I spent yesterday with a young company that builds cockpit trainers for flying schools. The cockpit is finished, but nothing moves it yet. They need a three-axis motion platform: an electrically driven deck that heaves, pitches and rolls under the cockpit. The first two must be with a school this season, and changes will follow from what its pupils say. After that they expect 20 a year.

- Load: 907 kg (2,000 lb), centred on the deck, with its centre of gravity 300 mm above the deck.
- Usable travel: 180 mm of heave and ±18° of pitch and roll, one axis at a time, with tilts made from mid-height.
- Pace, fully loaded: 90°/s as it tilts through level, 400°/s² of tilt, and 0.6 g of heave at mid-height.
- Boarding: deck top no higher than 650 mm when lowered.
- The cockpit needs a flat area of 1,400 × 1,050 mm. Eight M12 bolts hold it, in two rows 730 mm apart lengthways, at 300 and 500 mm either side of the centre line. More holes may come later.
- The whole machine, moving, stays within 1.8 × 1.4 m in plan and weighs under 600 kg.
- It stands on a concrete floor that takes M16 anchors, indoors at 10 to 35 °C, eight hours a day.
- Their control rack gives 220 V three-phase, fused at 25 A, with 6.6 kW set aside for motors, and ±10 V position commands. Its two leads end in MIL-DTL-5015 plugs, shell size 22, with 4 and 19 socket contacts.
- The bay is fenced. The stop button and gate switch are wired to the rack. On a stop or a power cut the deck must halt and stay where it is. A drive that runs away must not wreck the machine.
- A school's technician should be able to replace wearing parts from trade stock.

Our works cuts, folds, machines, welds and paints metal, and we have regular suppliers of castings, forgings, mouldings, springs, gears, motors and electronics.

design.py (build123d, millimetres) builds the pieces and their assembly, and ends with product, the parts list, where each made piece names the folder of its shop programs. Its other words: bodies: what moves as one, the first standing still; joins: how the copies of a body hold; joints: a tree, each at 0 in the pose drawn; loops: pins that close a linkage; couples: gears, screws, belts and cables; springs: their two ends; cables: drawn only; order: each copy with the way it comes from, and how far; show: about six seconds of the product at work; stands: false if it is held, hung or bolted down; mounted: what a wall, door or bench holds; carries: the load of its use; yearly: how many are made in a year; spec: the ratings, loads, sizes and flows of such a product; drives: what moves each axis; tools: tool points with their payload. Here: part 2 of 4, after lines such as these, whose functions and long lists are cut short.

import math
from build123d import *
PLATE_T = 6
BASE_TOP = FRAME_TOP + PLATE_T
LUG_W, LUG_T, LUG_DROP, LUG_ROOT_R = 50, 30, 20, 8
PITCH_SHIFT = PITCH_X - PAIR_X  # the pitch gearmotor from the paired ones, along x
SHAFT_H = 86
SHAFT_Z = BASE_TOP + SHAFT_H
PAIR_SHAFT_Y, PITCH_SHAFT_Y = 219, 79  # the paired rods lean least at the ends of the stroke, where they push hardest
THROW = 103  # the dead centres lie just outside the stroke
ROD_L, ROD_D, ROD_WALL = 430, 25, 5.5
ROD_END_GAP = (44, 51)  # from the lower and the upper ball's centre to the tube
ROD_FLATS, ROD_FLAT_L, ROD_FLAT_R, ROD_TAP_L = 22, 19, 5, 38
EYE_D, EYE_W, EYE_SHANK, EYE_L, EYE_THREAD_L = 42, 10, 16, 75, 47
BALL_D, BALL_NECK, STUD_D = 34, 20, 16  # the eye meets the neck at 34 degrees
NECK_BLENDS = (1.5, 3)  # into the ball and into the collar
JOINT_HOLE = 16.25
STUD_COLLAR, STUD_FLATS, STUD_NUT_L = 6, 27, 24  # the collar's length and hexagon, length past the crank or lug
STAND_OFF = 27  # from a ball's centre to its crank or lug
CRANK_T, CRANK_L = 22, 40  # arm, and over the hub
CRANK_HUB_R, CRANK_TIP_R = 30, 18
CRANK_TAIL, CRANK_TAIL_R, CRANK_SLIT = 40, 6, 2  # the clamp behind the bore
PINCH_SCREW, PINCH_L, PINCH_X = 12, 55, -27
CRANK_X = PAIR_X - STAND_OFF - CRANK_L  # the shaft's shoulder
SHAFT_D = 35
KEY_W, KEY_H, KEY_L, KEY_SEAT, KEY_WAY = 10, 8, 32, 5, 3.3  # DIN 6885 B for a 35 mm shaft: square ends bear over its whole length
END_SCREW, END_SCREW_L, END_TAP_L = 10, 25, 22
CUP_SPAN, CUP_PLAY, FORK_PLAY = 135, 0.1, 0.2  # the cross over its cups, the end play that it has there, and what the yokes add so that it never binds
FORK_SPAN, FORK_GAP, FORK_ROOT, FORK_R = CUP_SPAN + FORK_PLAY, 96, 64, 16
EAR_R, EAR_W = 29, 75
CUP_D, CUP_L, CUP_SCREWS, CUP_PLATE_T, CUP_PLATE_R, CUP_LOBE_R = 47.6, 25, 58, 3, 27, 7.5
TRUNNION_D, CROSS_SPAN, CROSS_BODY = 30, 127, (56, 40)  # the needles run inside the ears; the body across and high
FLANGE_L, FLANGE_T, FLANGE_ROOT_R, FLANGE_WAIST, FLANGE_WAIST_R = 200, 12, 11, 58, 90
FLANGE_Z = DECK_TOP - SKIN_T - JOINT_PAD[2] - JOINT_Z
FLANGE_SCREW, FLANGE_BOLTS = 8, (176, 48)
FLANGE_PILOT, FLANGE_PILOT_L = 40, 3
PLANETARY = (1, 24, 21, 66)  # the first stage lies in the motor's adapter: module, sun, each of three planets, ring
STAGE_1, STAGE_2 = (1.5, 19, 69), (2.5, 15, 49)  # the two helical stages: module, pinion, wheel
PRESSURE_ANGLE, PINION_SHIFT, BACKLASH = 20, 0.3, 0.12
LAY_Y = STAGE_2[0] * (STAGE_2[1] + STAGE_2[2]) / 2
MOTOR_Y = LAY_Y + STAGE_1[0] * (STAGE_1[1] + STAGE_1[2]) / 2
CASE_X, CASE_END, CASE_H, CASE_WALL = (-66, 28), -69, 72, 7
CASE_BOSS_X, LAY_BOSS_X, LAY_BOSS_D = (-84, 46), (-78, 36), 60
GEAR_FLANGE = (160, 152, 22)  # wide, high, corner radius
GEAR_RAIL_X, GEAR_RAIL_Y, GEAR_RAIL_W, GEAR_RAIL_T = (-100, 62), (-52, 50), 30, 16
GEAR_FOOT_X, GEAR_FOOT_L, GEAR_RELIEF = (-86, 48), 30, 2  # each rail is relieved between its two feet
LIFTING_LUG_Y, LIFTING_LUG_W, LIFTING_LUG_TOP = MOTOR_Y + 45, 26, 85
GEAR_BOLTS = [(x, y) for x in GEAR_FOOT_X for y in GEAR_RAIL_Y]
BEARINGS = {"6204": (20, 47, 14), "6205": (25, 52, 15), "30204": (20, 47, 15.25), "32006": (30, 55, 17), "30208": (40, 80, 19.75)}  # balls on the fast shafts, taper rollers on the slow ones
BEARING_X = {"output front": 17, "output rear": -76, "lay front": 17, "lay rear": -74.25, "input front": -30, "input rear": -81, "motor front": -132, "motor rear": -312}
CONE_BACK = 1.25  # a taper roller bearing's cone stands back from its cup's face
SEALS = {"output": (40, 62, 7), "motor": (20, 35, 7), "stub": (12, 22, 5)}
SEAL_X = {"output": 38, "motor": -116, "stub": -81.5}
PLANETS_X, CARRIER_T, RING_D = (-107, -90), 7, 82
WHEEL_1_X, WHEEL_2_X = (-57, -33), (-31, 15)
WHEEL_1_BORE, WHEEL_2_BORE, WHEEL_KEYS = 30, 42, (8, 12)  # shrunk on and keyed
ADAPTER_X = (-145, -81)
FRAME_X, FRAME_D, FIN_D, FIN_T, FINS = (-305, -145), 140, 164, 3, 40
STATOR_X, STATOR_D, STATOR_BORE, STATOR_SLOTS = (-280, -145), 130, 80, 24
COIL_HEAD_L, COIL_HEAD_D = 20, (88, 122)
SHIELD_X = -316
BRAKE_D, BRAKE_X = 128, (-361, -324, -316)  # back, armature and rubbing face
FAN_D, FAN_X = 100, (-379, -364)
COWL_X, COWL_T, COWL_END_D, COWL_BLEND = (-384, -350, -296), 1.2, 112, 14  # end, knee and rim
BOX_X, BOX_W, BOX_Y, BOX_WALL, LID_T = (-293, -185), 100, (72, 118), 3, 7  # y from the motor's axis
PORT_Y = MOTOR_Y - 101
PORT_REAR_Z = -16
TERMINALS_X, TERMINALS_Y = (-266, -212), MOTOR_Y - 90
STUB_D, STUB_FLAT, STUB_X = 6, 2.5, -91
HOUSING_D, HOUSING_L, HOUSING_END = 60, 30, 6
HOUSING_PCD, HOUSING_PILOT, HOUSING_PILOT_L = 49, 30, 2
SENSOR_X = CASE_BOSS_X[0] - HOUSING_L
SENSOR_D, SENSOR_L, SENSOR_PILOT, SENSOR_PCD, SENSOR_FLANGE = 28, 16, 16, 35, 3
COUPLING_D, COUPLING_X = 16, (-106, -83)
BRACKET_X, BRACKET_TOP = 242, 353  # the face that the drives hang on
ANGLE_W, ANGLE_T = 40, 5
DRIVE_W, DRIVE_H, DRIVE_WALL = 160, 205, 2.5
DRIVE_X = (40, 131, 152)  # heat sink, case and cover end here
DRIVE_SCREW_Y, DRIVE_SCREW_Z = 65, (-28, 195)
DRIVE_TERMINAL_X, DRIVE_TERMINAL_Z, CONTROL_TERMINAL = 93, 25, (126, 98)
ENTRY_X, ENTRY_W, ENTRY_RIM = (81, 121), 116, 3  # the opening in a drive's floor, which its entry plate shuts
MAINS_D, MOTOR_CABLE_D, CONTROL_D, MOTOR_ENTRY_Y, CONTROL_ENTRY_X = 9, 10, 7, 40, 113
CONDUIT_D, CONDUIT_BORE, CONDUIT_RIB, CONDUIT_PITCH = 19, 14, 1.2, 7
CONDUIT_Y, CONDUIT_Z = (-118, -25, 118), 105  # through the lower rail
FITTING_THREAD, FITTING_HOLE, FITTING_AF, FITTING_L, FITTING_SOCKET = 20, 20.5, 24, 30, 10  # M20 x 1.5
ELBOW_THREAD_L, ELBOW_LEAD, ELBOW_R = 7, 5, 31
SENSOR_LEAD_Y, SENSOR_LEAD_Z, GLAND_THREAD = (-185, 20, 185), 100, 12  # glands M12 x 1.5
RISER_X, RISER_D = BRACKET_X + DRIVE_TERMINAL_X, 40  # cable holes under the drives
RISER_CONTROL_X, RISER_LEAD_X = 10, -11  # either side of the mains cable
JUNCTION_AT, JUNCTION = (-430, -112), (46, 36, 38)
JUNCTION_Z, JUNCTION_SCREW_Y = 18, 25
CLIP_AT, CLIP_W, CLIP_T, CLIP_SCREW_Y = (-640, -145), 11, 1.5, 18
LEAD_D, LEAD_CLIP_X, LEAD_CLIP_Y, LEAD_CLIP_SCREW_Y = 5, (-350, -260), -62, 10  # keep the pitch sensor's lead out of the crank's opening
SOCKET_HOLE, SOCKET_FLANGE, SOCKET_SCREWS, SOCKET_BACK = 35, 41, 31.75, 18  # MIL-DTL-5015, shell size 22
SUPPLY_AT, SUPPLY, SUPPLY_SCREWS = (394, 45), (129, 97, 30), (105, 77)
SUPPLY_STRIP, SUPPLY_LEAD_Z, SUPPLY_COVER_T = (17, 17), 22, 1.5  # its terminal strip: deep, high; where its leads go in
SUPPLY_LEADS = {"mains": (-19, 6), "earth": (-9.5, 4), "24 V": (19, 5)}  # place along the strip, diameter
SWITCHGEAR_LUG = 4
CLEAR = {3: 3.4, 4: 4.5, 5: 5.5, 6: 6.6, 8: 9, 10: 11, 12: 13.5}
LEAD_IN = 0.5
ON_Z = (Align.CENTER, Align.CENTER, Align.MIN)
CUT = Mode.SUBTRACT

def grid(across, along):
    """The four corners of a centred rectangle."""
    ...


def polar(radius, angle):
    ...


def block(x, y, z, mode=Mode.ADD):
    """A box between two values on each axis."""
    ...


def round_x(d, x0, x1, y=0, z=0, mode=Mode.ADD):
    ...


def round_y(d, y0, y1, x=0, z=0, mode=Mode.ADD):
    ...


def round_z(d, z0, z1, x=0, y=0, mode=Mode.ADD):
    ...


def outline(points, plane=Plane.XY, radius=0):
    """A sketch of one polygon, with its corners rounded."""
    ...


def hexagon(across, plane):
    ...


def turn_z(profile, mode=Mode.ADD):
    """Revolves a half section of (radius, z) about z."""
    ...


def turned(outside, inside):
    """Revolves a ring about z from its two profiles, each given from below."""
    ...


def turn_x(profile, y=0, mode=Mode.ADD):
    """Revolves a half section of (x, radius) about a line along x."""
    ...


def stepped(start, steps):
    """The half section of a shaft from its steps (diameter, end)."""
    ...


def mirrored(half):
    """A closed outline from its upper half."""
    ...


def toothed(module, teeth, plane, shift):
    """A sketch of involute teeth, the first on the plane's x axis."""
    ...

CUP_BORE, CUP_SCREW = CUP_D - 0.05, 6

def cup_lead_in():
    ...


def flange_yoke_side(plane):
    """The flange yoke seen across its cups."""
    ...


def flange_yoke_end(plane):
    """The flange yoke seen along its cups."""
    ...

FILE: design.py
def make_flange_yoke():
    """The cross lies at the origin, the cups along x."""
    with BuildPart() as yoke:
        extrude(flange_yoke_side(Plane.XZ), amount=EAR_W, both=True)
        extrude(flange_yoke_end(Plane.YZ), amount=FLANGE_L, both=True, mode=Mode.INTERSECT)
        for side in (-1, 1):
            round_z(2 * FLANGE_WAIST_R, EAR_R, FLANGE_Z, 0, side * (FLANGE_WAIST / 2 + FLANGE_WAIST_R), CUT)  # clears the other yoke's ears in roll
            round_x(CUP_SCREW, -FORK_SPAN, FORK_SPAN, side * CUP_SCREWS / 2, mode=CUT)  # M6
            with Locations(Plane((side * FORK_SPAN / 2, 0, 0), z_dir=(side, 0, 0))):
                cup_lead_in()
        round_x(CUP_BORE, -FORK_SPAN, FORK_SPAN, mode=CUT)
        r, top = FLANGE_PILOT / 2, FLANGE_Z + FLANGE_PILOT_L
        turn_z([(0, FLANGE_Z), (r, FLANGE_Z), (r, top - LEAD_IN), (r - LEAD_IN, top), (0, top)])
        for x, y in grid(*FLANGE_BOLTS):
            round_z(CLEAR[FLANGE_SCREW], EAR_R, FLANGE_Z, x, y, CUT)
    return yoke.part


def make_cross():
    shoulder = CUP_SPAN / 2 - CUP_L - 0.1  # the trunnions bear on the bottoms of their cups
    with BuildPart() as cross:
        Cylinder(CROSS_BODY[0] / 2, CROSS_BODY[1])
        chamfer(cross.edges().filter_by(GeomType.CIRCLE), 8)
        for along in (round_x, round_y):
            along(TRUNNION_D + 5, -shoulder, shoulder)
            along(TRUNNION_D, -CROSS_SPAN / 2, CROSS_SPAN / 2)
        round_z(7, 0, 31)  # grease nipple
    return cross.part


def make_bearing_cup():
    """Its back lies on z = 0; the needles are not drawn."""
    r, bore, seat = CUP_D / 2, TRUNNION_D / 2 + 0.02, (CROSS_SPAN + CUP_PLAY - CUP_SPAN) / 2
    with BuildPart() as cup:
        turn_z([(0, 0), (r, 0), (r, 1 - CUP_L), (r - 1, -CUP_L), (bore, -CUP_L), (bore, seat), (0, seat)])
    return cup.part


def make_cup_plate():
    slope = math.degrees(math.acos((CUP_PLATE_R - CUP_LOBE_R) / (CUP_SCREWS / 2)))
    (a, b), (c, d) = polar(CUP_PLATE_R, slope), polar(CUP_LOBE_R, slope)
    wing = outline(mirrored([(-CUP_SCREWS / 2 - c, d), (-a, b), (a, b), (CUP_SCREWS / 2 + c, d)]))
    with BuildPart() as plate:
        with BuildSketch():
            add(wing)
            Circle(CUP_PLATE_R - 0.05)
            with GridLocations(CUP_SCREWS, 0, 2, 1):
                Circle(CUP_LOBE_R - 0.05)
                Circle(CLEAR[CUP_SCREW] / 2, mode=CUT)
        extrude(amount=CUP_PLATE_T)
        turn_z([(0, CUP_PLATE_T), (18, CUP_PLATE_T), (16, CUP_PLATE_T + 1.5), (0, CUP_PLATE_T + 1.5)])
    return plate.part


# ================================================================ cranks and rods
CRANK_BORE = SHAFT_D + 0.02


def crank_tail():
    """The lines round the clamp, from (0, CRANK_HUB_R) to (0, -CRANK_HUB_R)."""
    FilletPolyline(*mirrored([(0, CRANK_HUB_R), (-CRANK_TAIL, CRANK_HUB_R)]), radius=CRANK_TAIL_R)


def crank_hub(plane):
    with BuildSketch(plane) as sketch:
        with BuildLine():
            crank_tail()
            ThreePointArc((0, -CRANK_HUB_R), (CRANK_HUB_R, 0), (0, CRANK_HUB_R))
        make_face()
    return sketch.sketch


def crank_arm(plane):
    slope = math.degrees(math.acos((CRANK_HUB_R - CRANK_TIP_R) / THROW))
    (a, b), (c, d) = polar(CRANK_HUB_R, slope), polar(CRANK_TIP_R, slope)
    with BuildSketch(plane) as sketch:
        with BuildLine():
            crank_tail()
            RadiusArc((a, -b), (0, -CRANK_HUB_R), CRANK_HUB_R)
            Line((a, -b), (THROW + c, -d))
            ThreePointArc((THROW + c, -d), (THROW + CRANK_TIP_R, 0), (THROW + c, d))
            Line((THROW + c, d), (a, b))
            RadiusArc((0, CRANK_HUB_R), (a, b), CRANK_HUB_R)
        make_face()
    return sketch.sketch


def make_crank():
    """The shaft lies along z from its shoulder; arm and keyway point to +x. The slit hub grips the shaft, and the key clocks it."""
    bore = CRANK_BORE / 2
    with BuildPart() as crank:
        extrude(crank_arm(Plane.XY.offset(CRANK_L - CRANK_T)), amount=CRANK_T)
        extrude(crank_hub(Plane.XY), amount=CRANK_L - CRANK_T)
        turn_z([(0, 0), (bore + LEAD_IN, 0), (bore, LEAD_IN), (bore, CRANK_L), (0, CRANK_L)], CUT)
        round_z(JOINT_HOLE, 0, CRANK_L, THROW, mode=CUT)
        block((0, SHAFT_D / 2 + KEY_WAY), (-KEY_W / 2, KEY_W / 2), (0, CRANK_L), CUT)
        block((-CRANK_TAIL, 0), (-CRANK_SLIT / 2, CRANK_SLIT / 2), (0, CRANK_L), CUT)
        round_y(CLEAR[PINCH_SCREW], 0, CRANK_HUB_R, PINCH_X, CRANK_L / 2, CUT)
        round_y(PINCH_SCREW, -CRANK_HUB_R, 0, PINCH_X, CRANK_L / 2, CUT)  # M12
    return crank.part


TUBE_L = ROD_L - sum(ROD_END_GAP)


def rod_section():
    """Tapped M16, left-hand below and right-hand above."""
    r, tap, bore = ROD_D / 2, EYE_SHANK / 2, ROD_D / 2 - ROD_WALL
    return ([(r - 0.5, 0), (r, 0.5), (r, TUBE_L - 0.5), (r - 0.5, TUBE_L)],
            [(tap, 0), (tap, ROD_TAP_L), (bore, ROD_TAP_L), (bore, TUBE_L - ROD_TAP_L), (tap, TUBE_L - ROD_TAP_L), (tap, TUBE_L)])


def make_push_rod():
    with BuildPart() as rod:
        turned(*rod_section())
        with BuildSketch(Plane.YZ):
            with Locations((0, TUBE_L)), GridLocations(ROD_FLATS + ROD_D, 0, 2, 1):
                RectangleRounded(ROD_D, 2 * ROD_FLAT_L, ROD_FLAT_R)  # spanner flats
        extrude(amount=ROD_D, both=True, mode=CUT)
    return rod.part


def make_rod_end_eye():
    """Its eye opens along x, its shank points to -z."""
    r, root = EYE_SHANK / 2, -BALL_D / 2 - 1
    with BuildPart() as eye:
        round_x(EYE_D, -EYE_W / 2, EYE_W / 2)
        fillet(eye.edges().filter_by(GeomType.CIRCLE), 2)
        turn_z([(0, root), (EYE_W / 2 - 0.5, root), (r, -24), (r, 1 - EYE_L), (r - 1, -EYE_L), (0, -EYE_L)])
        with Locations(Rotation(0, 90, 0)):
            Sphere(BALL_D / 2 + 0.03, mode=CUT)
    return eye.part


STUD_GRIP = {"Lower": CRANK_T, "Upper": LUG_T}


def ball_stud(grip):
    """A rod end's ball, in one piece with its stud, which points to +x."""
    neck, stud, collar, end = BALL_NECK / 2, STUD_D / 2, STAND_OFF - STUD_COLLAR, STAND_OFF + grip + STUD_NUT_L
    with BuildPart() as ball:
        with BuildSketch() as section:
            Circle(BALL_D / 2)
            with Locations((-9, 0)):
                Rectangle(BALL_D, BALL_D, align=Align.MIN, mode=Mode.INTERSECT)
            Polygon((0, 0), (end, 0), (end, stud - 1), (end - 1, stud), (STAND_OFF, stud), (STAND_OFF, neck), (0, neck), align=None)
            fillet(section.vertices().sort_by_distance((BALL_D / 2, neck))[0], NECK_BLENDS[0])
        revolve(axis=Axis.X)
        extrude(hexagon(STUD_FLATS, Plane.YZ.offset(collar)), amount=STUD_COLLAR)
        fillet(ball.edges().filter_by(GeomType.CIRCLE).sort_by_distance((collar, neck, 0))[0], NECK_BLENDS[1])
    return ball.part


def make_lower_ball():
    return ball_stud(STUD_GRIP["Lower"])


def make_upper_ball():
    return ball_stud(STUD_GRIP["Upper"])


# ================================================================ the bought brake gearmotor, with its shafts along x
def across(x):
    """The plane square to the shafts at x."""
    return Plane.YZ.offset(x)


def gear_flange(x):
    with BuildSketch(across(x)) as sketch:
        with Locations((MOTOR_Y, 0)):
            RectangleRounded(*GEAR_FLANGE)
    return sketch.sketch


def bearing_seat(place, size, y, mode=CUT):
    _, outer, wide = BEARINGS[size]
    round_x(outer, BEARING_X[place], BEARING_X[place] + wide, y, mode=mode)


def lifting_lug(corners):
    extrude(outline(corners, Plane.XZ.offset(-LIFTING_LUG_Y)), amount=LIFTING_LUG_W)


def socket_head(d, key, seat, high):
    """The head of a plug or screw, on the plane of its seat."""
    with Locations(seat):
        Cylinder(d / 2, high, align=ON_Z)
    extrude(hexagon(key, seat.offset(high)), amount=-0.8 * high, mode=CUT)


def make_gear_case():
    back, front = CASE_X
    shoulder = [(MOTOR_Y - 90, 81), (MOTOR_Y - 50, 81), (MOTOR_Y + 2, 64)]
    (y0, z0), (y1, z1) = shoulder[1:]
    nose = MOTOR_Y + 70
    with BuildPart() as case:
        block(CASE_X, (CASE_END, MOTOR_Y - 75), (-CASE_H, CASE_H))
        extrude(gear_flange(back), amount=16)
        extrude(outline(mirrored(shoulder + [(nose - 18, 64), (nose, 48)]), across(back + 16), 5), amount=32)
        chamber = [outline(mirrored(shoulder + [(y - 14, z), (y, z - 14)]), across(x), 5) for x, y, z in ((-18, nose, 63), (-8, nose - 12, 58))]
        loft(chamber, ruled=True)
        extrude(chamber[1], amount=front + 8)
        extrude(outline([(-18, nose - 20), (front - 3, nose - 20), (front - 3, nose - 8), (front - 10, nose), (-18, nose)], Plane.XY.offset(-4), 2), amount=8)  # rib
        lifting_lug([(back, 60), (-48, 60), (-50, LIFTING_LUG_TOP), (back, LIFTING_LUG_TOP)])
        socket_head(13, 6, Plane((-32, nose, 2), z_dir=(0, 1, 0)), 3)  # oil plug
        socket_head(20, 8, Plane((front, MOTOR_Y - 5, -22), z_dir=(1, 0, 0)), 6)  # drain plug
        block((-39, -26), (nose - 5, nose + 1), (10, 46))  # rating plate
        for side in (-1, 1):
            for y in GEAR_RAIL_Y:
                edge = y - GEAR_RAIL_W / 2, y + GEAR_RAIL_W / 2
                rail = outline([(GEAR_RAIL_X[0], edge[0]), (GEAR_RAIL_X[1], edge[0]), (GEAR_RAIL_X[1], edge[1]), (GEAR_RAIL_X[0], edge[1])], Plane.XY.offset(side * (SHAFT_H - GEAR_RAIL_T / 2)), 7)
                extrude(rail, amount=GEAR_RAIL_T / 2, both=True)
                block((GEAR_RAIL_X[0] + GEAR_FOOT_L, GEAR_RAIL_X[1] - GEAR_FOOT_L), edge, (side * (SHAFT_H - GEAR_RELIEF), side * SHAFT_H), CUT)
            slope = Plane((-10, (y0 + y1) / 2, side * (z0 + z1) / 2), x_dir=(1, 0, 0), z_dir=(0, z0 - z1, side * (y1 - y0)))
            with BuildSketch(slope), Locations((0, -12 * side)):
                Ellipse(30, 12)
            extrude(amount=1.5)
            with BuildSketch(slope), Locations((0, 13 * side)):
                RectangleRounded(42, 14, 3)  # recess for the type plate
            extrude(amount=-2, mode=CUT)
        round_x(96, back, CASE_BOSS_X[1])
        round_x(70, CASE_BOSS_X[0], back)
        round_x(LAY_BOSS_D, *LAY_BOSS_X, LAY_Y)
        room = mirrored([(CASE_END, 65), (MOTOR_Y - 20, 65), (MOTOR_Y + 2, 55), (nose - 32, 51), (nose - 19, 40)])
        extrude(outline(room, across(back + CASE_WALL)), amount=front - back - 2 * CASE_WALL, mode=CUT)
        for d, place, y in ((96, "output front", 0), (LAY_BOSS_D, "lay front", LAY_Y), (LAY_BOSS_D, "input front", MOTOR_Y)):
            round_x(d, BEARING_X[place], front, y)  # bearing bosses
        for place, size, y in (("output front", "30208", 0), ("output rear", "32006", 0), ("lay front", "30204", LAY_Y), ("lay rear", "30204", LAY_Y), ("input front", "6204", MOTOR_Y)):
            bearing_seat(place, size, y)
        round_x(SEALS["output"][1], front - 2, CASE_BOSS_X[1], mode=CUT)
        round_x(SEALS["stub"][1], CASE_BOSS_X[0], back, mode=CUT)
        round_x(HOUSING_PILOT + 0.1, CASE_BOSS_X[0], SEAL_X["stub"], mode=CUT)
        round_x(46, BEARING_X["output rear"] - 0.5, back, mode=CUT)
        round_x(38, LAY_BOSS_X[0] + 3, LAY_BOSS_X[1] - 3, LAY_Y, mode=CUT)
        round_x(40, back, front - CASE_WALL, MOTOR_Y, mode=CUT)
        for x, y in GEAR_BOLTS:
            round_z(CLEAR[10], -SHAFT_H, SHAFT_H, x, y, CUT)
        for y, z in HOUSING_SCREWS:
            round_x(4, CASE_BOSS_X[0], CASE_BOSS_X[0] + 8, y, z, CUT)  # M4
    return case.part


HOUSING_SCREWS = [polar(HOUSING_PCD / 2, a) for a in (130, 230)]  # where a driver passes the terminal box


def make_gear_cover():
    middle, wide, face = sum(CASE_X) / 2, CASE_X[1] - CASE_X[0] - 2, CASE_END - 6
    with BuildPart() as cover:
        with BuildSketch(Plane.XZ.offset(-CASE_END)):
            with Locations((middle, 0)):
                RectangleRounded(wide, 2 * CASE_H - 5, 9)
        extrude(amount=6)
        for x, z in grid(wide - 18, 2 * CASE_H - 23):
            round_y(14, face, face + 2, middle + x, z, CUT)
            socket_head(10, 5, Plane((middle + x, face + 2, z), z_dir=(0, -1, 0)), 3)
        round_y(14, face - 4, face, middle - 5, 50)  # breather
        round_y(34, face - 3, face, middle - 3, 8)
        round_y(17, face - 7, face, middle - 3, 8)  # oil level plug
    return cover.part


def make_vent_strap():
    """The rubber strap that shuts the oil plug for transport."""
    x, face = sum(CASE_X) / 2 - 3, CASE_END - 9
    with BuildPart() as strap:
        block((x - 19.5, x - 8.5), (face - 2, face), (-34, 12))
        round_y(22, face - 2, face, x, 8)
        round_y(17, face - 2, face, x, 8, CUT)
    return strap.part


def make_motor_adapter():
    """The motor's front shield; it holds the planetary stage, and its flange closes the gear case."""
    back, face = ADAPTER_X
    with BuildPart() as adapter:
        extrude(gear_flange(face), amount=CASE_X[0] - face)
        turn_x([(back, 0), (back, FRAME_D / 2), (face, FRAME_D / 2 + 3), (face, 0)], MOTOR_Y)
        for y, z in (polar(72, a) for a in (0, 90, 180, 270)):
            round_x(24, back + 16, face, MOTOR_Y + y, z)
            round_x(12, back, back + 16, MOTOR_Y + y * 1.04, z * 1.04)  # tie screws
        lifting_lug([(face - 28, 55), (CASE_X[0], 55), (CASE_X[0], LIFTING_LUG_TOP), (face - 2, LIFTING_LUG_TOP)])
        for y, z in grid(GEAR_FLANGE[0] - 30, GEAR_FLANGE[1] - 30):
            extrude(hexagon(13, Plane((face, MOTOR_Y + y, z), z_dir=(-1, 0, 0))), amount=7)  # flange nuts
        hub, seat, ring = BEARING_X["motor front"], PLANETS_X[0] - 1, RING_D / 2
        turn_x([(back, 0), (back, 64), (face - 1, 67), (face - 1, ring + 6), (seat - 6, ring + 6), (seat - 10, 33), (hub, 33), (hub, 0)], MOTOR_Y, CUT)
        for place in ("motor front", "input rear"):
            bearing_seat(place, "6205", MOTOR_Y)
        round_x(42, hub, SEAL_X["motor"], MOTOR_Y, mode=CUT)
        round_x(SEALS["motor"][1], hub, seat, MOTOR_Y, mode=CUT)
        round_x(RING_D, seat, face, MOTOR_Y, mode=CUT)
        round_x(LAY_BOSS_D + 2, LAY_BOSS_X[0] - 1, CASE_X[0], LAY_Y, mode=CUT)
    return adapter.part


STATOR_LEAD_X, BRAKE_LEAD = -285, (MOTOR_Y - 77, 14)


def make_motor_frame():
    """Finned frame with its terminal box, about the motor's own axis."""
    (back, front), r, tip = FRAME_X, FRAME_D / 2, FIN_D / 2
    fin = outline([(COWL_X[2] + 1, r - 2), (front, r - 2), (front, r + 4), (front - 7, tip), (COWL_X[2] + 4, tip), (COWL_X[2] + 1, tip - 3)])
    middle, long = sum(BOX_X) / 2, BOX_X[1] - BOX_X[0]
    with BuildPart() as frame:
        round_x(FRAME_D, back, front)
        extrude([face.rotate(Axis.X, 360 / FINS * k) for face in fin.faces() for k in range(FINS)], amount=FIN_T / 2, both=True)
        for y, z in (polar(r + 5, a) for a in (0, 90, 180, 270)):
            round_x(16, front - 12, front, y, z)  # lugs of the tie screws
        for x in (-252, -200):
            block((x - 8, x + 8), (r - 2, tip + 1), (-8, 8))  # pads for feet
            round_y(6, r + 2, tip + 1, x, mode=CUT)
        block((-262, -180), (-22, 22), (-tip - 0.5, -tip + 2.5))  # rating plate
        for y, side in ((0, 1), (45, -1)):
            round_z(24, side * (math.sqrt(r**2 - y**2) + 9), side * FIN_D, -220, y, CUT)  # spot faces for a lifting eye
        neck = BOX_W / 2 - 6
        block((BOX_X[0] + 6, BOX_X[1] - 6), (-BOX_Y[0], -50), (-neck, neck))
        for side in (-1, 1):
            block((BOX_X[0] + 14, middle - 4), (-BOX_Y[0], -45), (side * neck, side * (neck + 14)))  # shoulders of the terminal box
            round_z(12, side * neck, side * (neck + 12), middle + 10, 8 - BOX_Y[0])
            socket_head(8, 4, Plane((middle + 10, 8 - BOX_Y[0], side * (neck + 12)), z_dir=(0, 0, side)), 3)  # earth screws
        with BuildSketch(Plane.XZ.offset(BOX_Y[0])):
            with Locations((middle, 0)):
                RectangleRounded(long, BOX_W, 8)
        extrude(amount=BOX_Y[1] - BOX_Y[0])
        round_x(30, BOX_X[0], BOX_X[0] + 8, PORT_Y - MOTOR_Y, PORT_REAR_Z)
        with BuildSketch(Plane.XZ.offset(BOX_Y[0] + 1)):
            with Locations((middle, 0)):
                RectangleRounded(long - 2 * BOX_WALL, BOX_W - 2 * BOX_WALL, 12)
        extrude(amount=BOX_Y[1], mode=CUT)
        for x0, x1, z in ((BOX_X[0], BOX_X[0] + 8, PORT_REAR_Z), (BOX_X[1] - 8, BOX_X[1], 0)):
            round_x(28, x0, x1, PORT_Y - MOTOR_Y, z)
            round_x(FITTING_THREAD, x0, x1, PORT_Y - MOTOR_Y, z, CUT)  # M20 x 1.5
        round_x(STATOR_D, back, front, mode=CUT)
        round_y(10, -BOX_Y[0] - 2, -50, STATOR_LEAD_X, mode=CUT)
        round_x(5, back, BOX_X[0] + 12, BRAKE_LEAD[0] - MOTOR_Y, BRAKE_LEAD[1], CUT)
    return frame.part


def make_terminal_lid():
    middle, long, top = sum(BOX_X) / 2, BOX_X[1] - BOX_X[0], -BOX_Y[1] - LID_T
    with BuildPart() as lid:
        with BuildSketch(Plane.XZ.offset(BOX_Y[1])):
            with Locations((middle, 0)):
                RectangleRounded(long + 1, BOX_W + 1, 8)
        extrude(amount=LID_T)
        chamfer(lid.faces().sort_by(Axis.Y)[0].edges(), 2)
        block((BOX_X[0] + 14, BOX_X[1] - 14), (top + 2.5, -BOX_Y[1]), (-BOX_W / 2 + 5, BOX_W / 2 - 5), CUT)
        for x, z in grid(long - 14, BOX_W - 14):
            round_y(13, top, top + 3, middle + x, z, CUT)
            socket_head(8, 4, Plane((middle + x, top + 3, z), z_dir=(0, -1, 0)), 3)
    return lid.part

def make_terminal_board():
    top = TERMINALS_Y - MOTOR_Y
    with BuildPart() as board:
        block(TERMINALS_X, (top, -BOX_Y[0] - 1), (-24, 24))
        for x in (TERMINALS_X[0] + 9, sum(TERMINALS_X) / 2, TERMINALS_X[1] - 9):
            for z in (-16, 0, 16):
                round_y(7, top - 14, top, x, z)  # studs for the windings, brake and thermal switch
    return board.part


def stator_slots():
    with BuildSketch(across(STATOR_X[0])) as slots:
        with PolarLocations(STATOR_BORE / 2 + 9, STATOR_SLOTS):
            Rectangle(13, 5.5)
    return slots.sketch


def make_stator_core():
    with BuildPart() as core:
        round_x(STATOR_D, *STATOR_X)
        round_x(STATOR_BORE, *STATOR_X, mode=CUT)
        extrude(stator_slots(), amount=STATOR_X[1] - STATOR_X[0], mode=CUT)
    return core.part


def make_stator_winding():
    inner, outer = STATOR_BORE / 2 + 2, COIL_HEAD_D[1] / 2
    with BuildPart() as winding:
        extrude(stator_slots(), amount=STATOR_X[1] - STATOR_X[0])
        for x, way in zip(STATOR_X, (-1, 1)):
            end = x + way * COIL_HEAD_L
            turn_x([(x, inner), (end - way * 4, inner), (end, inner + 4), (end, outer - 4), (end - way * 4, outer), (x, outer)])
    return winding.part


def make_rear_shield():
    """Carries the rear bearing; the brake disc rubs on its outer face."""
    back, r = FRAME_X[0], FRAME_D / 2
    with BuildPart() as shield:
        turn_x([(SHIELD_X, 17), (SHIELD_X, r), (back, r), (back, STATOR_D / 2), (back + 4, STATOR_D / 2), (back + 4, 60), (back - 4, 60), (back - 4, 30), (-298, 30), (-298, 17)])
        for a in range(45, 360, 90):
            round_x(12, SHIELD_X, back, *polar(FIN_D / 2 - COWL_T - 6, a))  # seats of the cowl
        for a in range(0, 360, 45):
            extrude(outline([(back - 5, 28), (-299, 28), (back, 61), (back - 5, 61)]).rotate(Axis.X, a), amount=2, both=True)  # ribs
        bearing_seat("motor rear", "6204", 0)
    return shield.part


BRAKE_POSTS = [polar(56, a) for a in (60, 180, 300)]


def make_brake_magnet():
    with BuildPart() as magnet:
        turn_x([(BRAKE_X[0], 17), (BRAKE_X[0], BRAKE_D / 2 - 2), (BRAKE_X[0] + 2, BRAKE_D / 2), (BRAKE_X[1] - 6.2, BRAKE_D / 2), (BRAKE_X[1] - 6.2, 17)])
        for y, z in BRAKE_POSTS:
            round_x(10, BRAKE_X[0] + 5, BRAKE_X[2], y, z)
    return magnet.part


def make_brake_armature():
    with BuildPart() as plate:
        turn_x([(BRAKE_X[1] - 6, 17), (BRAKE_X[1] - 6, BRAKE_D / 2), (BRAKE_X[1], BRAKE_D / 2), (BRAKE_X[1], 17)])
        for y, z in BRAKE_POSTS:
            round_x(10.06, *BRAKE_X[::2], y, z, CUT)
    return plate.part


def make_brake_disc():
    with BuildPart() as disc:
        turn_x([(BRAKE_X[2] - 0.1, 10), (BRAKE_X[2] - 0.1, 49), (BRAKE_X[1] + 0.1, 49), (BRAKE_X[1] + 0.1, 16), (BRAKE_X[2] - 20, 16), (BRAKE_X[2] - 20, 10)])
    return disc.part


def make_fan():
    back, front = FAN_X
    blade = outline([(back, 22), (back, FAN_D / 2 - 8), (back + 6, FAN_D / 2), (front - 1, FAN_D / 2), (front - 1, 12), (back + 6, 12)])
    with BuildPart() as fan:
        turn_x([(back, 9), (back, 14), (front - 2, 14), (front - 2, FAN_D / 2), (front, FAN_D / 2), (front, 9)])
        extrude([face.rotate(Axis.X, a) for face in blade.faces() for a in range(0, 360, 40)], amount=1, both=True)
    return fan.part


def cowl_body(wall):
    (end, knee, rim), r = COWL_X, FIN_D / 2 - wall
    with BuildSketch() as sketch:
        with BuildLine():
            FilletPolyline((rim, r), (knee + wall / 3, r), (end + wall, (COWL_END_D - wall) / 2), (end + wall, 0), radius=COWL_BLEND - wall)
            Polyline((end + wall, 0), (rim, 0), (rim, r))
        make_face()
    return sketch.sketch


def make_fan_cowl():
    with BuildPart() as cowl:
        revolve(cowl_body(0), Axis.X)
        revolve(cowl_body(COWL_T), Axis.X, mode=CUT)
        with BuildSketch(across(COWL_X[0] - 1)):
            with Locations(*[(y, z) for y in range(-35, 36, 10) for z in range(-35, 36, 10) if math.hypot(y, z) < 40]):
                Rectangle(7.5, 7.5)  # air inlet
        extrude(amount=4, mode=CUT)
        for side in (-1, 1):
            round_y(8, side * (FIN_D / 2 - 0.6), side * (FIN_D / 2 + 2.5), FRAME_X[0] - 1)  # screw heads
    return cowl.part


def make_rotor():
    (back, front), r = STATOR_X, STATOR_BORE / 2 - 0.4
    with BuildPart() as rotor:
        turn_x([(back, 15), (back, 27), (back - 10, 27), (back - 10, r - 1), (back, r - 1), (back, r), (front, r), (front, r - 1), (front + 10, r - 1), (front + 10, 27), (front, 27), (front, 15)])
    return rotor.part


def make_motor_shaft():
    """Its end is the sun of the planetary stage, whose teeth are drawn as their pitch circles"""
    rear, front = BEARING_X["motor rear"] + BEARINGS["6204"][2], BEARING_X["motor front"]
    with BuildPart() as shaft:
        turn_x(stepped(FAN_X[0], [(18, FAN_X[1]), (20, rear), (30, front), (25, front + BEARINGS["6205"][2]), (20, PLANETS_X[0]), (SUN_D, PLANETS_X[1])]))
    return shaft.part


SUN_D, PLANET_D, RING_BORE = (PLANETARY[0] * teeth for teeth in PLANETARY[1:])


def make_ring_gear():
    with BuildPart() as ring:
        round_x(RING_D, *PLANETS_X)
        round_x(RING_BORE, *PLANETS_X, mode=CUT)
    return ring.part


def make_planet_carrier():
    """With its three planets, and the pinion of the next stage."""
    plate, rear, front = PLANETS_X[1] + 1, BEARING_X["input rear"], BEARING_X["input front"]
    with BuildPart() as carrier:
        turn_x(stepped(plate, [(RING_BORE - 2, plate + CARRIER_T), (31, rear), (25, WHEEL_1_X[0] - 1), (22, front), (20, front + BEARINGS["6204"][2])]))
        extrude(toothed(*STAGE_1[:2], across(WHEEL_1_X[0] - 1), PINION_SHIFT), amount=WHEEL_1_X[1] - WHEEL_1_X[0] + 2)
        for y, z in (polar((SUN_D + PLANET_D) / 2, a) for a in (0, 120, 240)):
            round_x(PLANET_D - BACKLASH, *PLANETS_X, y, z)
            round_x(8, PLANETS_X[0], plate, y, z)
    return carrier.part


def make_lay_shaft():
    rear, front, wide = BEARING_X["lay rear"], BEARING_X["lay front"], BEARINGS["30204"][2]
    with BuildPart() as shaft:
        turn_x(stepped(rear + CONE_BACK, [(20, rear + wide), (26, WHEEL_1_X[0]), (WHEEL_1_BORE, WHEEL_2_X[1]), (26, front), (20, front + wide - CONE_BACK)]))
        extrude(toothed(*STAGE_2[:2], across(WHEEL_2_X[0] - 1), PINION_SHIFT), amount=WHEEL_2_X[1] - WHEEL_2_X[0] + 1)
        block(WHEEL_1_X, (0, WHEEL_1_BORE / 2 + 2.5), (-WHEEL_KEYS[0] / 2, WHEEL_KEYS[0] / 2))  # key
    return shaft.part


def gear_wheel(stage, span, bore, key):
    module, _, teeth = stage
    rim = module * (teeth / 2 - 5)
    with BuildPart() as wheel:
        extrude(toothed(module, teeth, across(span[0]), -PINION_SHIFT), amount=span[1] - span[0])
        for x, way in zip(span, (1, -1)):
            deep = x + way * (span[1] - span[0]) / 4
            turn_x([(x, bore / 2 + 8), (deep, bore / 2 + 10), (deep, rim - 2), (x, rim)], mode=CUT)  # web
        round_x(bore, *span, mode=CUT)
        block(span, (0, bore / 2 + 2.8), (-key / 2, key / 2), CUT)
    return wheel.part


def make_lay_wheel():
    return gear_wheel(STAGE_1, WHEEL_1_X, WHEEL_1_BORE, WHEEL_KEYS[0])


def make_output_wheel():
    return gear_wheel(STAGE_2, WHEEL_2_X, WHEEL_2_BORE, WHEEL_KEYS[1])


SHAFT_END = CRANK_X + CRANK_L
KEY_X = CRANK_X + 1 + KEY_L / 2
KEY_FLOOR = Plane((0, SHAFT_D / 2 - KEY_SEAT, 0), x_dir=(1, 0, 0), z_dir=(0, 1, 0))


def make_output_shaft():
    rear = BEARING_X["output rear"]
    with BuildPart() as shaft:
        turn_x(stepped(STUB_X, [(STUB_D, COUPLING_X[1] + 1), (12, rear), (30, rear + BEARINGS["32006"][2]), (36, WHEEL_2_X[0]), (WHEEL_2_BORE, WHEEL_2_X[1]), (48, BEARING_X["output front"]), (40, CRANK_X), (SHAFT_D, SHAFT_END)]))
        chamfer(shaft.edges().group_by(Axis.X)[-1], 1)
        block(WHEEL_2_X, (0, WHEEL_2_BORE / 2 + 2.5), (-WHEEL_KEYS[1] / 2, WHEEL_KEYS[1] / 2))  # the wheel's key
        block((STUB_X, COUPLING_X[1] + 0.5), (-STUB_D, STUB_D), (STUB_FLAT, STUB_D), CUT)
        with BuildSketch(KEY_FLOOR), Locations((KEY_X, 0)):
            SlotCenterToCenter(KEY_L, KEY_W)
        extrude(amount=KEY_H, mode=CUT)
        round_x(END_SCREW, SHAFT_END - END_TAP_L, SHAFT_END, mode=CUT)  # M10, to draw the crank on
    return shaft.part


def make_key():
    with BuildPart() as key:
        Box(KEY_L, KEY_W - 0.03, KEY_H, align=ON_Z)  # h9
        chamfer(key.edges(), LEAD_IN)
    return key.part


def bearing_ring(size, outer):
    """One ring of a shielded ball bearing from x = 0; the outer one carries the balls and shields."""
    bore, d, wide = BEARINGS[size]
    part = bore / 2 + 0.28 * (d - bore) / 2
    land = d / 2 - 0.22 * (d - bore) / 2
    with BuildPart() as ring:
        if outer:
            turn_x([(0, d / 2), (wide, d / 2), (wide, land), (wide - 0.8, land), (wide - 0.8, part + 0.03), (0.8, part + 0.03), (0.8, land), (0, land)])
        else:
            turn_x([(0, bore / 2), (wide, bore / 2), (wide, part), (0, part)])
    return ring.part


def make_bearing_6204_outer():
    return bearing_ring("6204", True)


def make_bearing_6204_inner():
    return bearing_ring("6204", False)


def make_bearing_6205_outer():
    return bearing_ring("6205", True)


def make_bearing_6205_inner():
    return bearing_ring("6205", False)


def taper_ring(size, outer):
    """One ring of a taper roller bearing, from the back of its cone at x = 0; the cone carries the rollers."""
    bore, d, wide = BEARINGS[size]
    race = lambda x: d / 2 - 0.1 * (d - bore) / 2 - x * math.tan(math.radians(14))
    start, end = wide / 5, wide - CONE_BACK
    with BuildPart() as ring:
        if outer:
            turn_x([(start, d / 2), (wide, d / 2), (wide, race(wide)), (start, race(start))])
        else:
            turn_x([(0, bore / 2), (end, bore / 2), (end, race(end) - 0.03), (start, race(start) - 0.03), (0, (3 * bore + d) / 8)])
    return ring.part


def make_bearing_30204_outer():
    return taper_ring("30204", True)


def make_bearing_30204_inner():
    return taper_ring("30204", False)


def make_bearing_32006_outer():
    return taper_ring("32006", True)


def make_bearing_32006_inner():
    return taper_ring("32006", False)


def make_bearing_30208_outer():
    return taper_ring("30208", True)


def make_bearing_30208_inner():
    return taper_ring("30208", False)


def lip_seal(name):
    """A rotary shaft seal, open toward +x; its lip is drawn into the shaft that it presses on."""
    bore, d, wide = SEALS[name]
    r, rim = bore / 2, d / 2 + 0.25
    with BuildPart() as seal:
        turn_x([(0, rim), (wide, rim), (wide, rim - 1.5), (1.5, rim - 1.5), (1.5, r + 2.2), (wide - 0.5, r + 2.2), (wide - 0.5, r + 1), (wide - 2, r - 0.4), (0, r + 1)])
    return seal.part


def make_output_seal():
    return lip_seal("output")


def make_motor_seal():
    return lip_seal("motor")


def make_stub_seal():
    return lip_seal("stub")


# ================================================================ angle sensor
SENSOR_SCREWS = [polar(SENSOR_PCD / 2, a) for a in (90, 270)]
SENSOR_TAP_L, SENSOR_DRILL_L = 8, 11


def housing_section():
    r, pilot, bore, hole = HOUSING_D / 2, HOUSING_PILOT / 2, HOUSING_PILOT / 2 - 2, SENSOR_PILOT / 2 + 0.05
    return ([(pilot - 0.5, -HOUSING_PILOT_L), (pilot, 0.5 - HOUSING_PILOT_L), (pilot, 0), (r, 0), (r, HOUSING_L - 1), (r - 1, HOUSING_L)],
            [(bore, -HOUSING_PILOT_L), (bore, HOUSING_L - HOUSING_END), (hole, HOUSING_L - HOUSING_END), (hole, HOUSING_L - 0.5), (hole + 0.5, HOUSING_L)])


def make_sensor_housing():
    """Its face on the gear case is z = 0; the sensor sits on top."""
    with BuildPart() as housing:
        turned(*housing_section())
        for x, y in HOUSING_SCREWS:
            round_z(CLEAR[4], 0, HOUSING_L, x, y, CUT)
        for x, y in SENSOR_SCREWS:
            round_z(3, HOUSING_L - SENSOR_TAP_L, HOUSING_L, x, y, CUT)  # M3
            round_z(2.5, HOUSING_L - SENSOR_DRILL_L, HOUSING_L, x, y, CUT)
    return housing.part


def make_angle_sensor():
    """Its flange lies on z = 0; the lead leaves at -x."""
    with BuildPart() as sensor:
        with BuildSketch():
            SlotOverall(SENSOR_PCD + 8, 12, rotation=90)
            with Locations(*SENSOR_SCREWS):
                Circle(CLEAR[3] / 2, mode=CUT)
        extrude(amount=SENSOR_FLANGE)
        turn_z([(0, -3), (SENSOR_PILOT / 2, -3), (SENSOR_PILOT / 2, 0), (SENSOR_D / 2, 0), (SENSOR_D / 2, SENSOR_L - 1.5), (SENSOR_D / 2 - 1.5, SENSOR_L), (0, SENSOR_L)])
        round_x(9, -SENSOR_D / 2 - 3, 0, 0, SENSOR_L - 7)
        round_z(STUB_D + 0.06, -3, 10, mode=CUT)
    return sensor.part


def make_sensor_shaft():
    with BuildPart() as shaft:
        round_x(STUB_D, SENSOR_X - 9.95, COUPLING_X[0] + 8)
        block((COUPLING_X[0] - 2, COUPLING_X[0] + 8), (-STUB_D, STUB_D), (STUB_FLAT, STUB_D), CUT)
    return shaft.part


def make_coupling():
    """Pushes onto both shafts: their flats drive it, and their ends shut it in."""
    with BuildPart() as coupling:
        round_x(COUPLING_D, *COUPLING_X)
        for x in (COUPLING_X[0], STUB_X):
            with BuildSketch(across(x)):
                Circle(STUB_D / 2 - 0.025)
                with Locations((0, STUB_FLAT + STUB_D / 2)):
                    Rectangle(STUB_D, STUB_D, mode=CUT)
            extrude(amount=8, mode=CUT)
        for x in (COUPLING_X[0] + 9, STUB_X - 2):
            turn_x([(x, 5), (x + 1, 5), (x + 1, COUPLING_D), (x, COUPLING_D)], mode=CUT)
    return coupling.part


# ================================================================ the bought motor drive: its back on x = 0, its floor on z = 0
def make_drive_heat_sink():
    half = DRIVE_W / 2
    with BuildPart() as sink:
        with BuildSketch():
            with Locations((DRIVE_X[0] / 2, 0)):
                Rectangle(DRIVE_X[0], DRIVE_W)
                with Locations((1, 0)), GridLocations(0, 11, 1, 14):
                    Rectangle(DRIVE_X[0] - 10, 9, mode=CUT)  # air passages
        extrude(amount=DRIVE_H)
        for y in (-DRIVE_SCREW_Y, DRIVE_SCREW_Y):
            block((0, 6), (y - 12, y + 12), (DRIVE_SCREW_Z[0] - 10, 0))
            for z in DRIVE_SCREW_Z:
                round_x(5, 0, 8, y, z, CUT)  # M5
        for y in (-half, half - 3):
            block((0, DRIVE_X[0]), (y, y + 3), (0, DRIVE_H + 6))
    return sink.part


def make_drive_case():
    (back, front, _), half = DRIVE_X, DRIVE_W / 2
    with BuildPart() as case:
        block((back, front), (-half, half), (0, DRIVE_H))
        fillet(case.edges().filter_by(Axis.X), 4)
        block((back, front), (DRIVE_WALL - half, half - DRIVE_WALL), (DRIVE_WALL, DRIVE_H - DRIVE_WALL), CUT)
        with BuildSketch(Plane.XZ):
            with Locations((87, DRIVE_H - 56)), GridLocations(7, 27, 9, 3):
                Rectangle(3.4, 20)  # vents
            with Locations((112, 70)):
                Rectangle(6, 14)  # the cover's catch
        extrude(amount=DRIVE_W, both=True, mode=CUT)
        block(ENTRY_X, (-ENTRY_W / 2, ENTRY_W / 2), (0, DRIVE_WALL), CUT)
    return case.part


def make_drive_entry_plate():
    """Shuts the floor under the terminals and grips each cable. It lies about z = 0, and goes in either way up."""
    long, wall = ENTRY_X[1] - ENTRY_X[0], DRIVE_WALL / 2
    with BuildPart() as plate:
        with Locations((sum(ENTRY_X) / 2, 0, 0)):
            Box(long, ENTRY_W, DRIVE_WALL)
            with Locations(*[(0, 0, side * (wall + ENTRY_RIM / 2)) for side in (-1, 1)]):
                Box(long + 2 * ENTRY_RIM, ENTRY_W + 2 * ENTRY_RIM, ENTRY_RIM)
        for d, x, y in ((MAINS_D, DRIVE_TERMINAL_X, 0), (MOTOR_CABLE_D, DRIVE_TERMINAL_X, -MOTOR_ENTRY_Y), (CONTROL_D, CONTROL_ENTRY_X, 0)):
            round_z(d + 6, -8, 8, x, y)
            round_z(d, -8, 8, x, y, CUT)
    return plate.part


def make_drive_cover():
    (_, back, front), half = DRIVE_X, DRIVE_W / 2
    with BuildPart() as cover:
        block((back, front), (-half, half), (0, DRIVE_H))
        fillet(cover.edges().filter_by(Axis.Y).group_by(Axis.X)[-1], 10)
        fillet(cover.faces().filter_by(Axis.Y).edges().filter_by(lambda e: e.center().X > back + 0.1), 3)
        chamfer(cover.faces().sort_by(Axis.X)[0].edges(), 0.8)
        block((back, front - 4), (DRIVE_WALL - half, half - DRIVE_WALL), (5, DRIVE_H - 5), CUT)
    return cover.part


def make_drive_keypad():
    front = DRIVE_X[2]
    with BuildPart() as keypad:
        block((front, front + 3), (-36, 36), (DRIVE_H - 110, DRIVE_H - 20))
        block((front + 2, front + 3), (-28, 28), (DRIVE_H - 50, DRIVE_H - 28), CUT)  # display
        with BuildSketch(across(front + 3)):
            with Locations((0, DRIVE_H - 80)), GridLocations(20, 16, 3, 3):
                Rectangle(14, 10)
        extrude(amount=1)
    return keypad.part


def make_drive_power_board():
    back = DRIVE_X[0]
    with BuildPart() as board:
        block((back, back + 12), (-45, 45), (110, 165))  # rectifier and inverter module
        block((back + 12, back + 13.6), (-74, 74), (DRIVE_TERMINAL_Z, DRIVE_H - 8))
        for y in (-42, 0, 42):
            round_x(35, back + 13.6, back + 58, y, 70)  # link capacitors
        block((back + 13.6, DRIVE_TERMINAL_X + 10), (-56, 56), (DRIVE_TERMINAL_Z, DRIVE_TERMINAL_Z + 20))  # terminals
        for y, z in grid(120, 70):
            round_x(6, back + 13.6, DRIVE_X[1] - 12, y, 145 + z)  # posts of the control board
    return board.part


def make_drive_control_board():
    x = DRIVE_X[1] - 12
    with BuildPart() as board:
        block((x, x + 1.6), (-68, 68), (95, DRIVE_H - 14))
        block((x + 1.6, x + 4), (-12, 12), (140, 164))  # signal processor
        block((x + 1.6, x + 12), (-50, 50), (CONTROL_TERMINAL[1], CONTROL_TERMINAL[1] + 10))  # control terminals
    return board.part


def make_drive_fan():
    with BuildPart() as fan:
        block((4, DRIVE_X[0]), (-38, 38), (-12, 0))
        for y in (-19, 19):
            turn = Location((DRIVE_X[0] / 2 + 2, y, -6))
            with Locations(turn):
                Cylinder(16, 12, mode=CUT)
                Cylinder(7, 12)
                Box(34, 2, 8)
                Box(2, 34, 8)
    return fan.part


def make_braking_resistor():
    with BuildPart() as resistor:
        block((-12, 0), (-22, 22), (10, 160))
        chamfer(resistor.edges().filter_by(Axis.Z).group_by(Axis.X)[0], 3)
    return resistor.part


# ================================================================ conduits
def rounded_way(corners, radius):
    """A way through corners with a bend at each."""
    points = [Vector(p) for p in corners]
    edges, last = [], points[0]
    for a, b, c in zip(points, points[1:], points[2:]):
        into, out = (b - a).normalized(), (c - b).normalized()
        reach = radius * math.tan(math.radians(into.get_angle(out)) / 2)
        if (b - last).dot(into) < reach - 1e-6:
            raise ValueError(f"no room for the bend at {tuple(b)}")
        if (b - into * reach - last).length > 1e-3:
            edges.append(Edge.make_line(last, b - into * reach))
        last = b + out * reach
        edges.append(Edge.make_tangent_arc(b - into * reach, into, last))
    return edges + [Edge.make_line(last, points[-1])]


def stations(edges, step):
    """Points and directions at even steps along a way."""
    total = sum(e.length for e in edges)
    count, found = max(round(total / step), 1), []
    for k in range(count + 1):
        rest = total * k / count
        for edge in edges:
            if rest <= edge.length + 1e-6:
                break
            rest -= edge.length
        found.append((edge @ min(rest / edge.length, 1), edge % min(rest / edge.length, 1)))
    return found


CONDUIT_R = 45
FLOOR_RUN = BASE_TOP + CONDUIT_D / 2 + CLIP_T
PAIR_LANE, MIDDLE_LANE, LEAD_LANES = 135, (-128, 115), (120.5, 148.5)  # between the column and the paired gearboxes; the middle conduit lies over the near one
RAIL_FACE = BRACKET_X - ANGLE_T
SOCKET_DEPTH = FITTING_L - FITTING_SOCKET  # from a fitting's seat to the conduit's end
PITCH_PORT = (PITCH_SHIFT + BOX_X[0], PITCH_SHAFT_Y + PORT_Y, SHAFT_Z + PORT_REAR_Z)
JUNCTION_PORTS = [(JUNCTION_AT[0] + s * JUNCTION[0] / 2, JUNCTION_AT[1], BASE_TOP + JUNCTION_Z) for s in (-1, 1)]
ELBOW_OUT = (BOX_X[1] + ELBOW_LEAD + ELBOW_R, PAIR_SHAFT_Y + PORT_Y - ELBOW_R)


def along_x(point, distance):
    return (point[0] + distance, *point[1:])


def pair_way(side):
    x, y = ELBOW_OUT
    end = (RAIL_FACE, side * CONDUIT_Y[2], CONDUIT_Z)
    return [(x, side * y, SHAFT_Z), (x, side * (y - 32), SHAFT_Z), (x + 4, side * (PAIR_LANE + 8), FLOOR_RUN + 2), (-70, side * PAIR_LANE, FLOOR_RUN), (90, side * PAIR_LANE, FLOOR_RUN),
            along_x(end, -55), along_x(end, -SOCKET_DEPTH)]


MIDDLE_END = (RAIL_FACE, CONDUIT_Y[1], CONDUIT_Z)
CONDUIT_WAYS = {
    "loop": [along_x(PITCH_PORT, -SOCKET_DEPTH), along_x(PITCH_PORT, -63), (-808, 58, 136), (-809, -30, 112), (-765, -112, FLOOR_RUN + 2), (CLIP_AT[0] - 50, CLIP_AT[1], FLOOR_RUN),
             (CLIP_AT[0] + 40, CLIP_AT[1], FLOOR_RUN), along_x(JUNCTION_PORTS[0], -55), along_x(JUNCTION_PORTS[0], -SOCKET_DEPTH)],
    "middle": [along_x(JUNCTION_PORTS[1], SOCKET_DEPTH), along_x(JUNCTION_PORTS[1], 55), (-200, -118, MIDDLE_LANE[1]), (-70, *MIDDLE_LANE), (60, *MIDDLE_LANE), (140, -100, MIDDLE_LANE[1]),
               along_x(MIDDLE_END, -72), along_x(MIDDLE_END, -SOCKET_DEPTH)],
    "near": pair_way(-1),
    "far": pair_way(1),
}
CONDUIT_BENDS = {"loop": 65, "middle": CONDUIT_R, "near": CONDUIT_R, "far": CONDUIT_R}


def conduit(name):
    """Corrugated outside, smooth inside."""
    places = stations(rounded_way(CONDUIT_WAYS[name], CONDUIT_BENDS[name]), CONDUIT_PITCH / 2)
    planes, up = [], Vector(0, 0, 1)
    for point, way in places:
        up = (up - way * up.dot(way)).normalized()
        planes.append(Plane(origin=point, x_dir=up, z_dir=way))
    outside = [Wire.make_circle(CONDUIT_D / 2 - CONDUIT_RIB * (k % 2), plane) for k, plane in enumerate(planes)]
    inside = [Wire.make_circle(CONDUIT_BORE / 2, plane) for plane in planes[:0:-3] + planes[:1]]
    skins = [face for rings in (outside, inside) for face in Shell.make_loft(rings, ruled=True).faces()]
    with BuildPart() as hose:
        add(Solid(Shell(skins + [Face(outside[0], [inside[-1]]), Face(outside[-1], [inside[0]])])).fix(), clean=False)
    return hose.part


def make_loop_conduit():
    return conduit("loop")


def make_middle_conduit():
    return conduit("middle")


def make_near_conduit():
    return conduit("near")


def make_far_conduit():
    return conduit("far")


FITTING_THREAD_L = 9


def make_conduit_fitting():
    """Seats on z = 0, its thread toward -z."""
    with BuildPart() as fitting:
        extrude(hexagon(FITTING_AF, Plane.XY), amount=6)
        r = FITTING_AF / 2
        turn_z([(0, -FITTING_THREAD_L), (FITTING_THREAD / 2, -FITTING_THREAD_L), (FITTING_THREAD / 2, 1), (r - 1.5, 1), (r - 1.5, 10), (r, 10), (r, FITTING_L - 2), (r - 1, FITTING_L), (0, FITTING_L)])
        round_z(CONDUIT_BORE, -FITTING_THREAD_L, FITTING_L, mode=CUT)
        round_z(CONDUIT_D, SOCKET_DEPTH, FITTING_L, mode=CUT)
    return fitting.part


def make_conduit_elbow():
    """Seats on x = 0, its thread toward -x; it turns toward -y."""
    out, r = ELBOW_LEAD + ELBOW_R, FITTING_THREAD / 2
    with BuildPart() as elbow:
        extrude(hexagon(FITTING_AF, Plane.YZ), amount=ELBOW_LEAD)
        round_x(FITTING_THREAD, -ELBOW_THREAD_L, 0)
        round_x(CONDUIT_BORE, -ELBOW_THREAD_L, ELBOW_LEAD, mode=CUT)
        with BuildSketch(across(ELBOW_LEAD)):
            Circle(r)
            Circle(CONDUIT_BORE / 2, mode=CUT)
        revolve(axis=Axis((ELBOW_LEAD, -ELBOW_R, 0), (0, 0, -1)), revolution_arc=90)
        round_y(FITTING_AF - 1, -ELBOW_R - FITTING_SOCKET, -ELBOW_R, out)
        round_y(CONDUIT_D, -ELBOW_R - FITTING_SOCKET, -ELBOW_R, out, mode=CUT)
    return elbow.part


def make_blanking_plug():
    with BuildPart() as plug:
        round_z(FITTING_THREAD, -7, 0)
        round_z(FITTING_AF, 0, 2.5)
        block((-7, 7), (-1, 1), (1, 2.5), CUT)
    return plug.part


def make_fitting_nut():
    with BuildPart() as nut:
        extrude(hexagon(FITTING_AF, Plane.XY), amount=3)
        round_z(FITTING_THREAD, 0, 3, mode=CUT)
    return nut.part


def make_conduit_body():
    long, wide, high = JUNCTION
    with BuildPart() as body:
        Box(long, wide, high, align=ON_Z)
        fillet(body.edges().filter_by(Axis.X), 3)
        with BuildSketch():
            SlotCenterToCenter(2 * JUNCTION_SCREW_Y, 14, rotation=90)
            with GridLocations(0, 2 * JUNCTION_SCREW_Y, 1, 2):
                Circle(CLEAR[5] / 2, mode=CUT)
        extrude(amount=2 * CLIP_T)
        block((10 - long / 2, long / 2 - 10), (3 - wide / 2, wide / 2 - 3), (4, high - 3), CUT)
        round_x(FITTING_THREAD, -long, long, 0, JUNCTION_Z, CUT)  # M20 x 1.5
        for x in (5 - long / 2, long / 2 - 5):
            round_z(6, high, high + 2, x)  # the lid's screws
    return body.part


def p_clip(d, screw_y):
    """What it holds runs along x."""
    high = d / 2 + CLIP_T
    with BuildPart() as clip:
        round_x(2 * high, -CLIP_W / 2, CLIP_W / 2, 0, high + 0.01)
        block((-CLIP_W / 2, CLIP_W / 2), (0, screw_y + 6), (0, 2 * CLIP_T))
        round_x(d, -CLIP_W, CLIP_W, 0, high, CUT)
        round_z(CLEAR[5], 0, high, 0, screw_y, CUT)
    return clip.part


def make_conduit_clip():
    return p_clip(CONDUIT_D, CLIP_SCREW_Y)


def make_lead_clip():
    return p_clip(LEAD_D, LEAD_CLIP_SCREW_Y)


def make_riser_grommet():
    """Closed, with a bore that grips each of its three cables."""
    r = RISER_D / 2
    with BuildPart() as ring:
        turn_z([(0, -2), (r + 2, -2), (r + 2, 0), (r, 0), (r, PLATE_T), (r + 2, PLATE_T), (r + 2, PLATE_T + 2), (0, PLATE_T + 2)])
        for d, x in ((MAINS_D, 0), (CONTROL_D, RISER_CONTROL_X), (LEAD_D, RISER_LEAD_X)):
            round_z(d, -2, PLATE_T + 2, x, mode=CUT)
    return ring.part


def make_lead_gland():
    r = GLAND_THREAD / 2
    with BuildPart() as gland:
        extrude(hexagon(15, Plane.XY), amount=3.5)
        turn_z([(0, -8), (r, -8), (r, 5.5), (8.4, 5.5), (8.4, 16), (8, 17), (r, 22), (0, 22)])
        round_z(6, -8, 22, mode=CUT)
    return gland.part


# ================================================================ electrical bay
def socket(contacts):
    """Its flange lies on z = 0, the plug comes from +z."""
    with BuildPart() as shell:
        with BuildSketch():
            RectangleRounded(SOCKET_FLANGE, SOCKET_FLANGE, 4)
            with Locations(*grid(SOCKET_SCREWS, SOCKET_SCREWS)):
                Circle(CLEAR[3] / 2, mode=CUT)
        extrude(amount=3)
        round_z(SOCKET_HOLE - 0.6, -SOCKET_BACK, 21)
        round_z(29, 5, 21, mode=CUT)
        block((-1.5, 1.5), (12.5, 15), (5, 21))  # key
        for x, y, d in contacts:
            round_z(d, 5, 17, x, y)
    return shell.part


def make_power_socket():
    return socket([(*polar(7, a), 3.6) for a in range(45, 360, 90)])


def make_signal_socket():
    return socket([(*polar(r, 360 / n * k + 15), 1.6) for r, n in ((10.5, 12), (5.5, 6), (0, 1)) for k in range(n)])


STRIP_X, STRIP_TOP = (SUPPLY[0] / 2 - SUPPLY_STRIP[0], SUPPLY[0] / 2), SUPPLY[2] - 3
CLAMP_X = STRIP_X[1] - 8


def make_power_supply():
    """Its terminals lie at +x."""
    long, wide, high = SUPPLY
    with BuildPart() as supply:
        Box(long, wide, high, align=ON_Z)
        block(STRIP_X, (-wide / 2, wide / 2), (SUPPLY_STRIP[1], high), CUT)
        block((STRIP_X[0], CLAMP_X), (-33, 33), (SUPPLY_STRIP[1], STRIP_TOP - 1))  # clamps
        with Locations((sum(STRIP_X) / 2 - 1, 0, SUPPLY_STRIP[1])), GridLocations(0, 9.5, 1, 8):
            Box(SUPPLY_STRIP[0] - 2, 1.5, STRIP_TOP - SUPPLY_STRIP[1], align=ON_Z)  # barriers
        with Locations((-8, 0, high)), GridLocations(12, 30, 8, 3):
            Box(4, 22, 2, mode=CUT)  # vents
        for x, y in grid(*SUPPLY_SCREWS):
            round_z(3, 0, 4, x, y, CUT)  # M3
    return supply.part


def make_terminal_cover():
    """Sold with the supply, it clips over the whole strip; each lead goes in through a hole of its own."""
    half, low, top, wall = SUPPLY[1] / 2, SUPPLY_STRIP[1], SUPPLY[2], SUPPLY_COVER_T
    with BuildPart() as cover:
        block(STRIP_X, (-half, half), (low, top))
        block((STRIP_X[0], STRIP_X[1] - wall), (wall - half, half - wall), (low, top - wall), CUT)
        for y, d in SUPPLY_LEADS.values():
            round_x(d + 0.5, CLAMP_X, STRIP_X[1], y, SUPPLY_LEAD_Z, CUT)
    return cover.part


def footed(screws):
    """The lugs under the screws of a switchgear body."""
    for x, y in screws:
        block((x - 5, x + 5), (y - 5, y + 5), (0, SWITCHGEAR_LUG))
        block((x, 0.6 * x + 0.01), (y, 0.6 * y + 0.01), (0, SWITCHGEAR_LUG))
        round_z(CLEAR[4], 0, SWITCHGEAR_LUG, x, y, CUT)
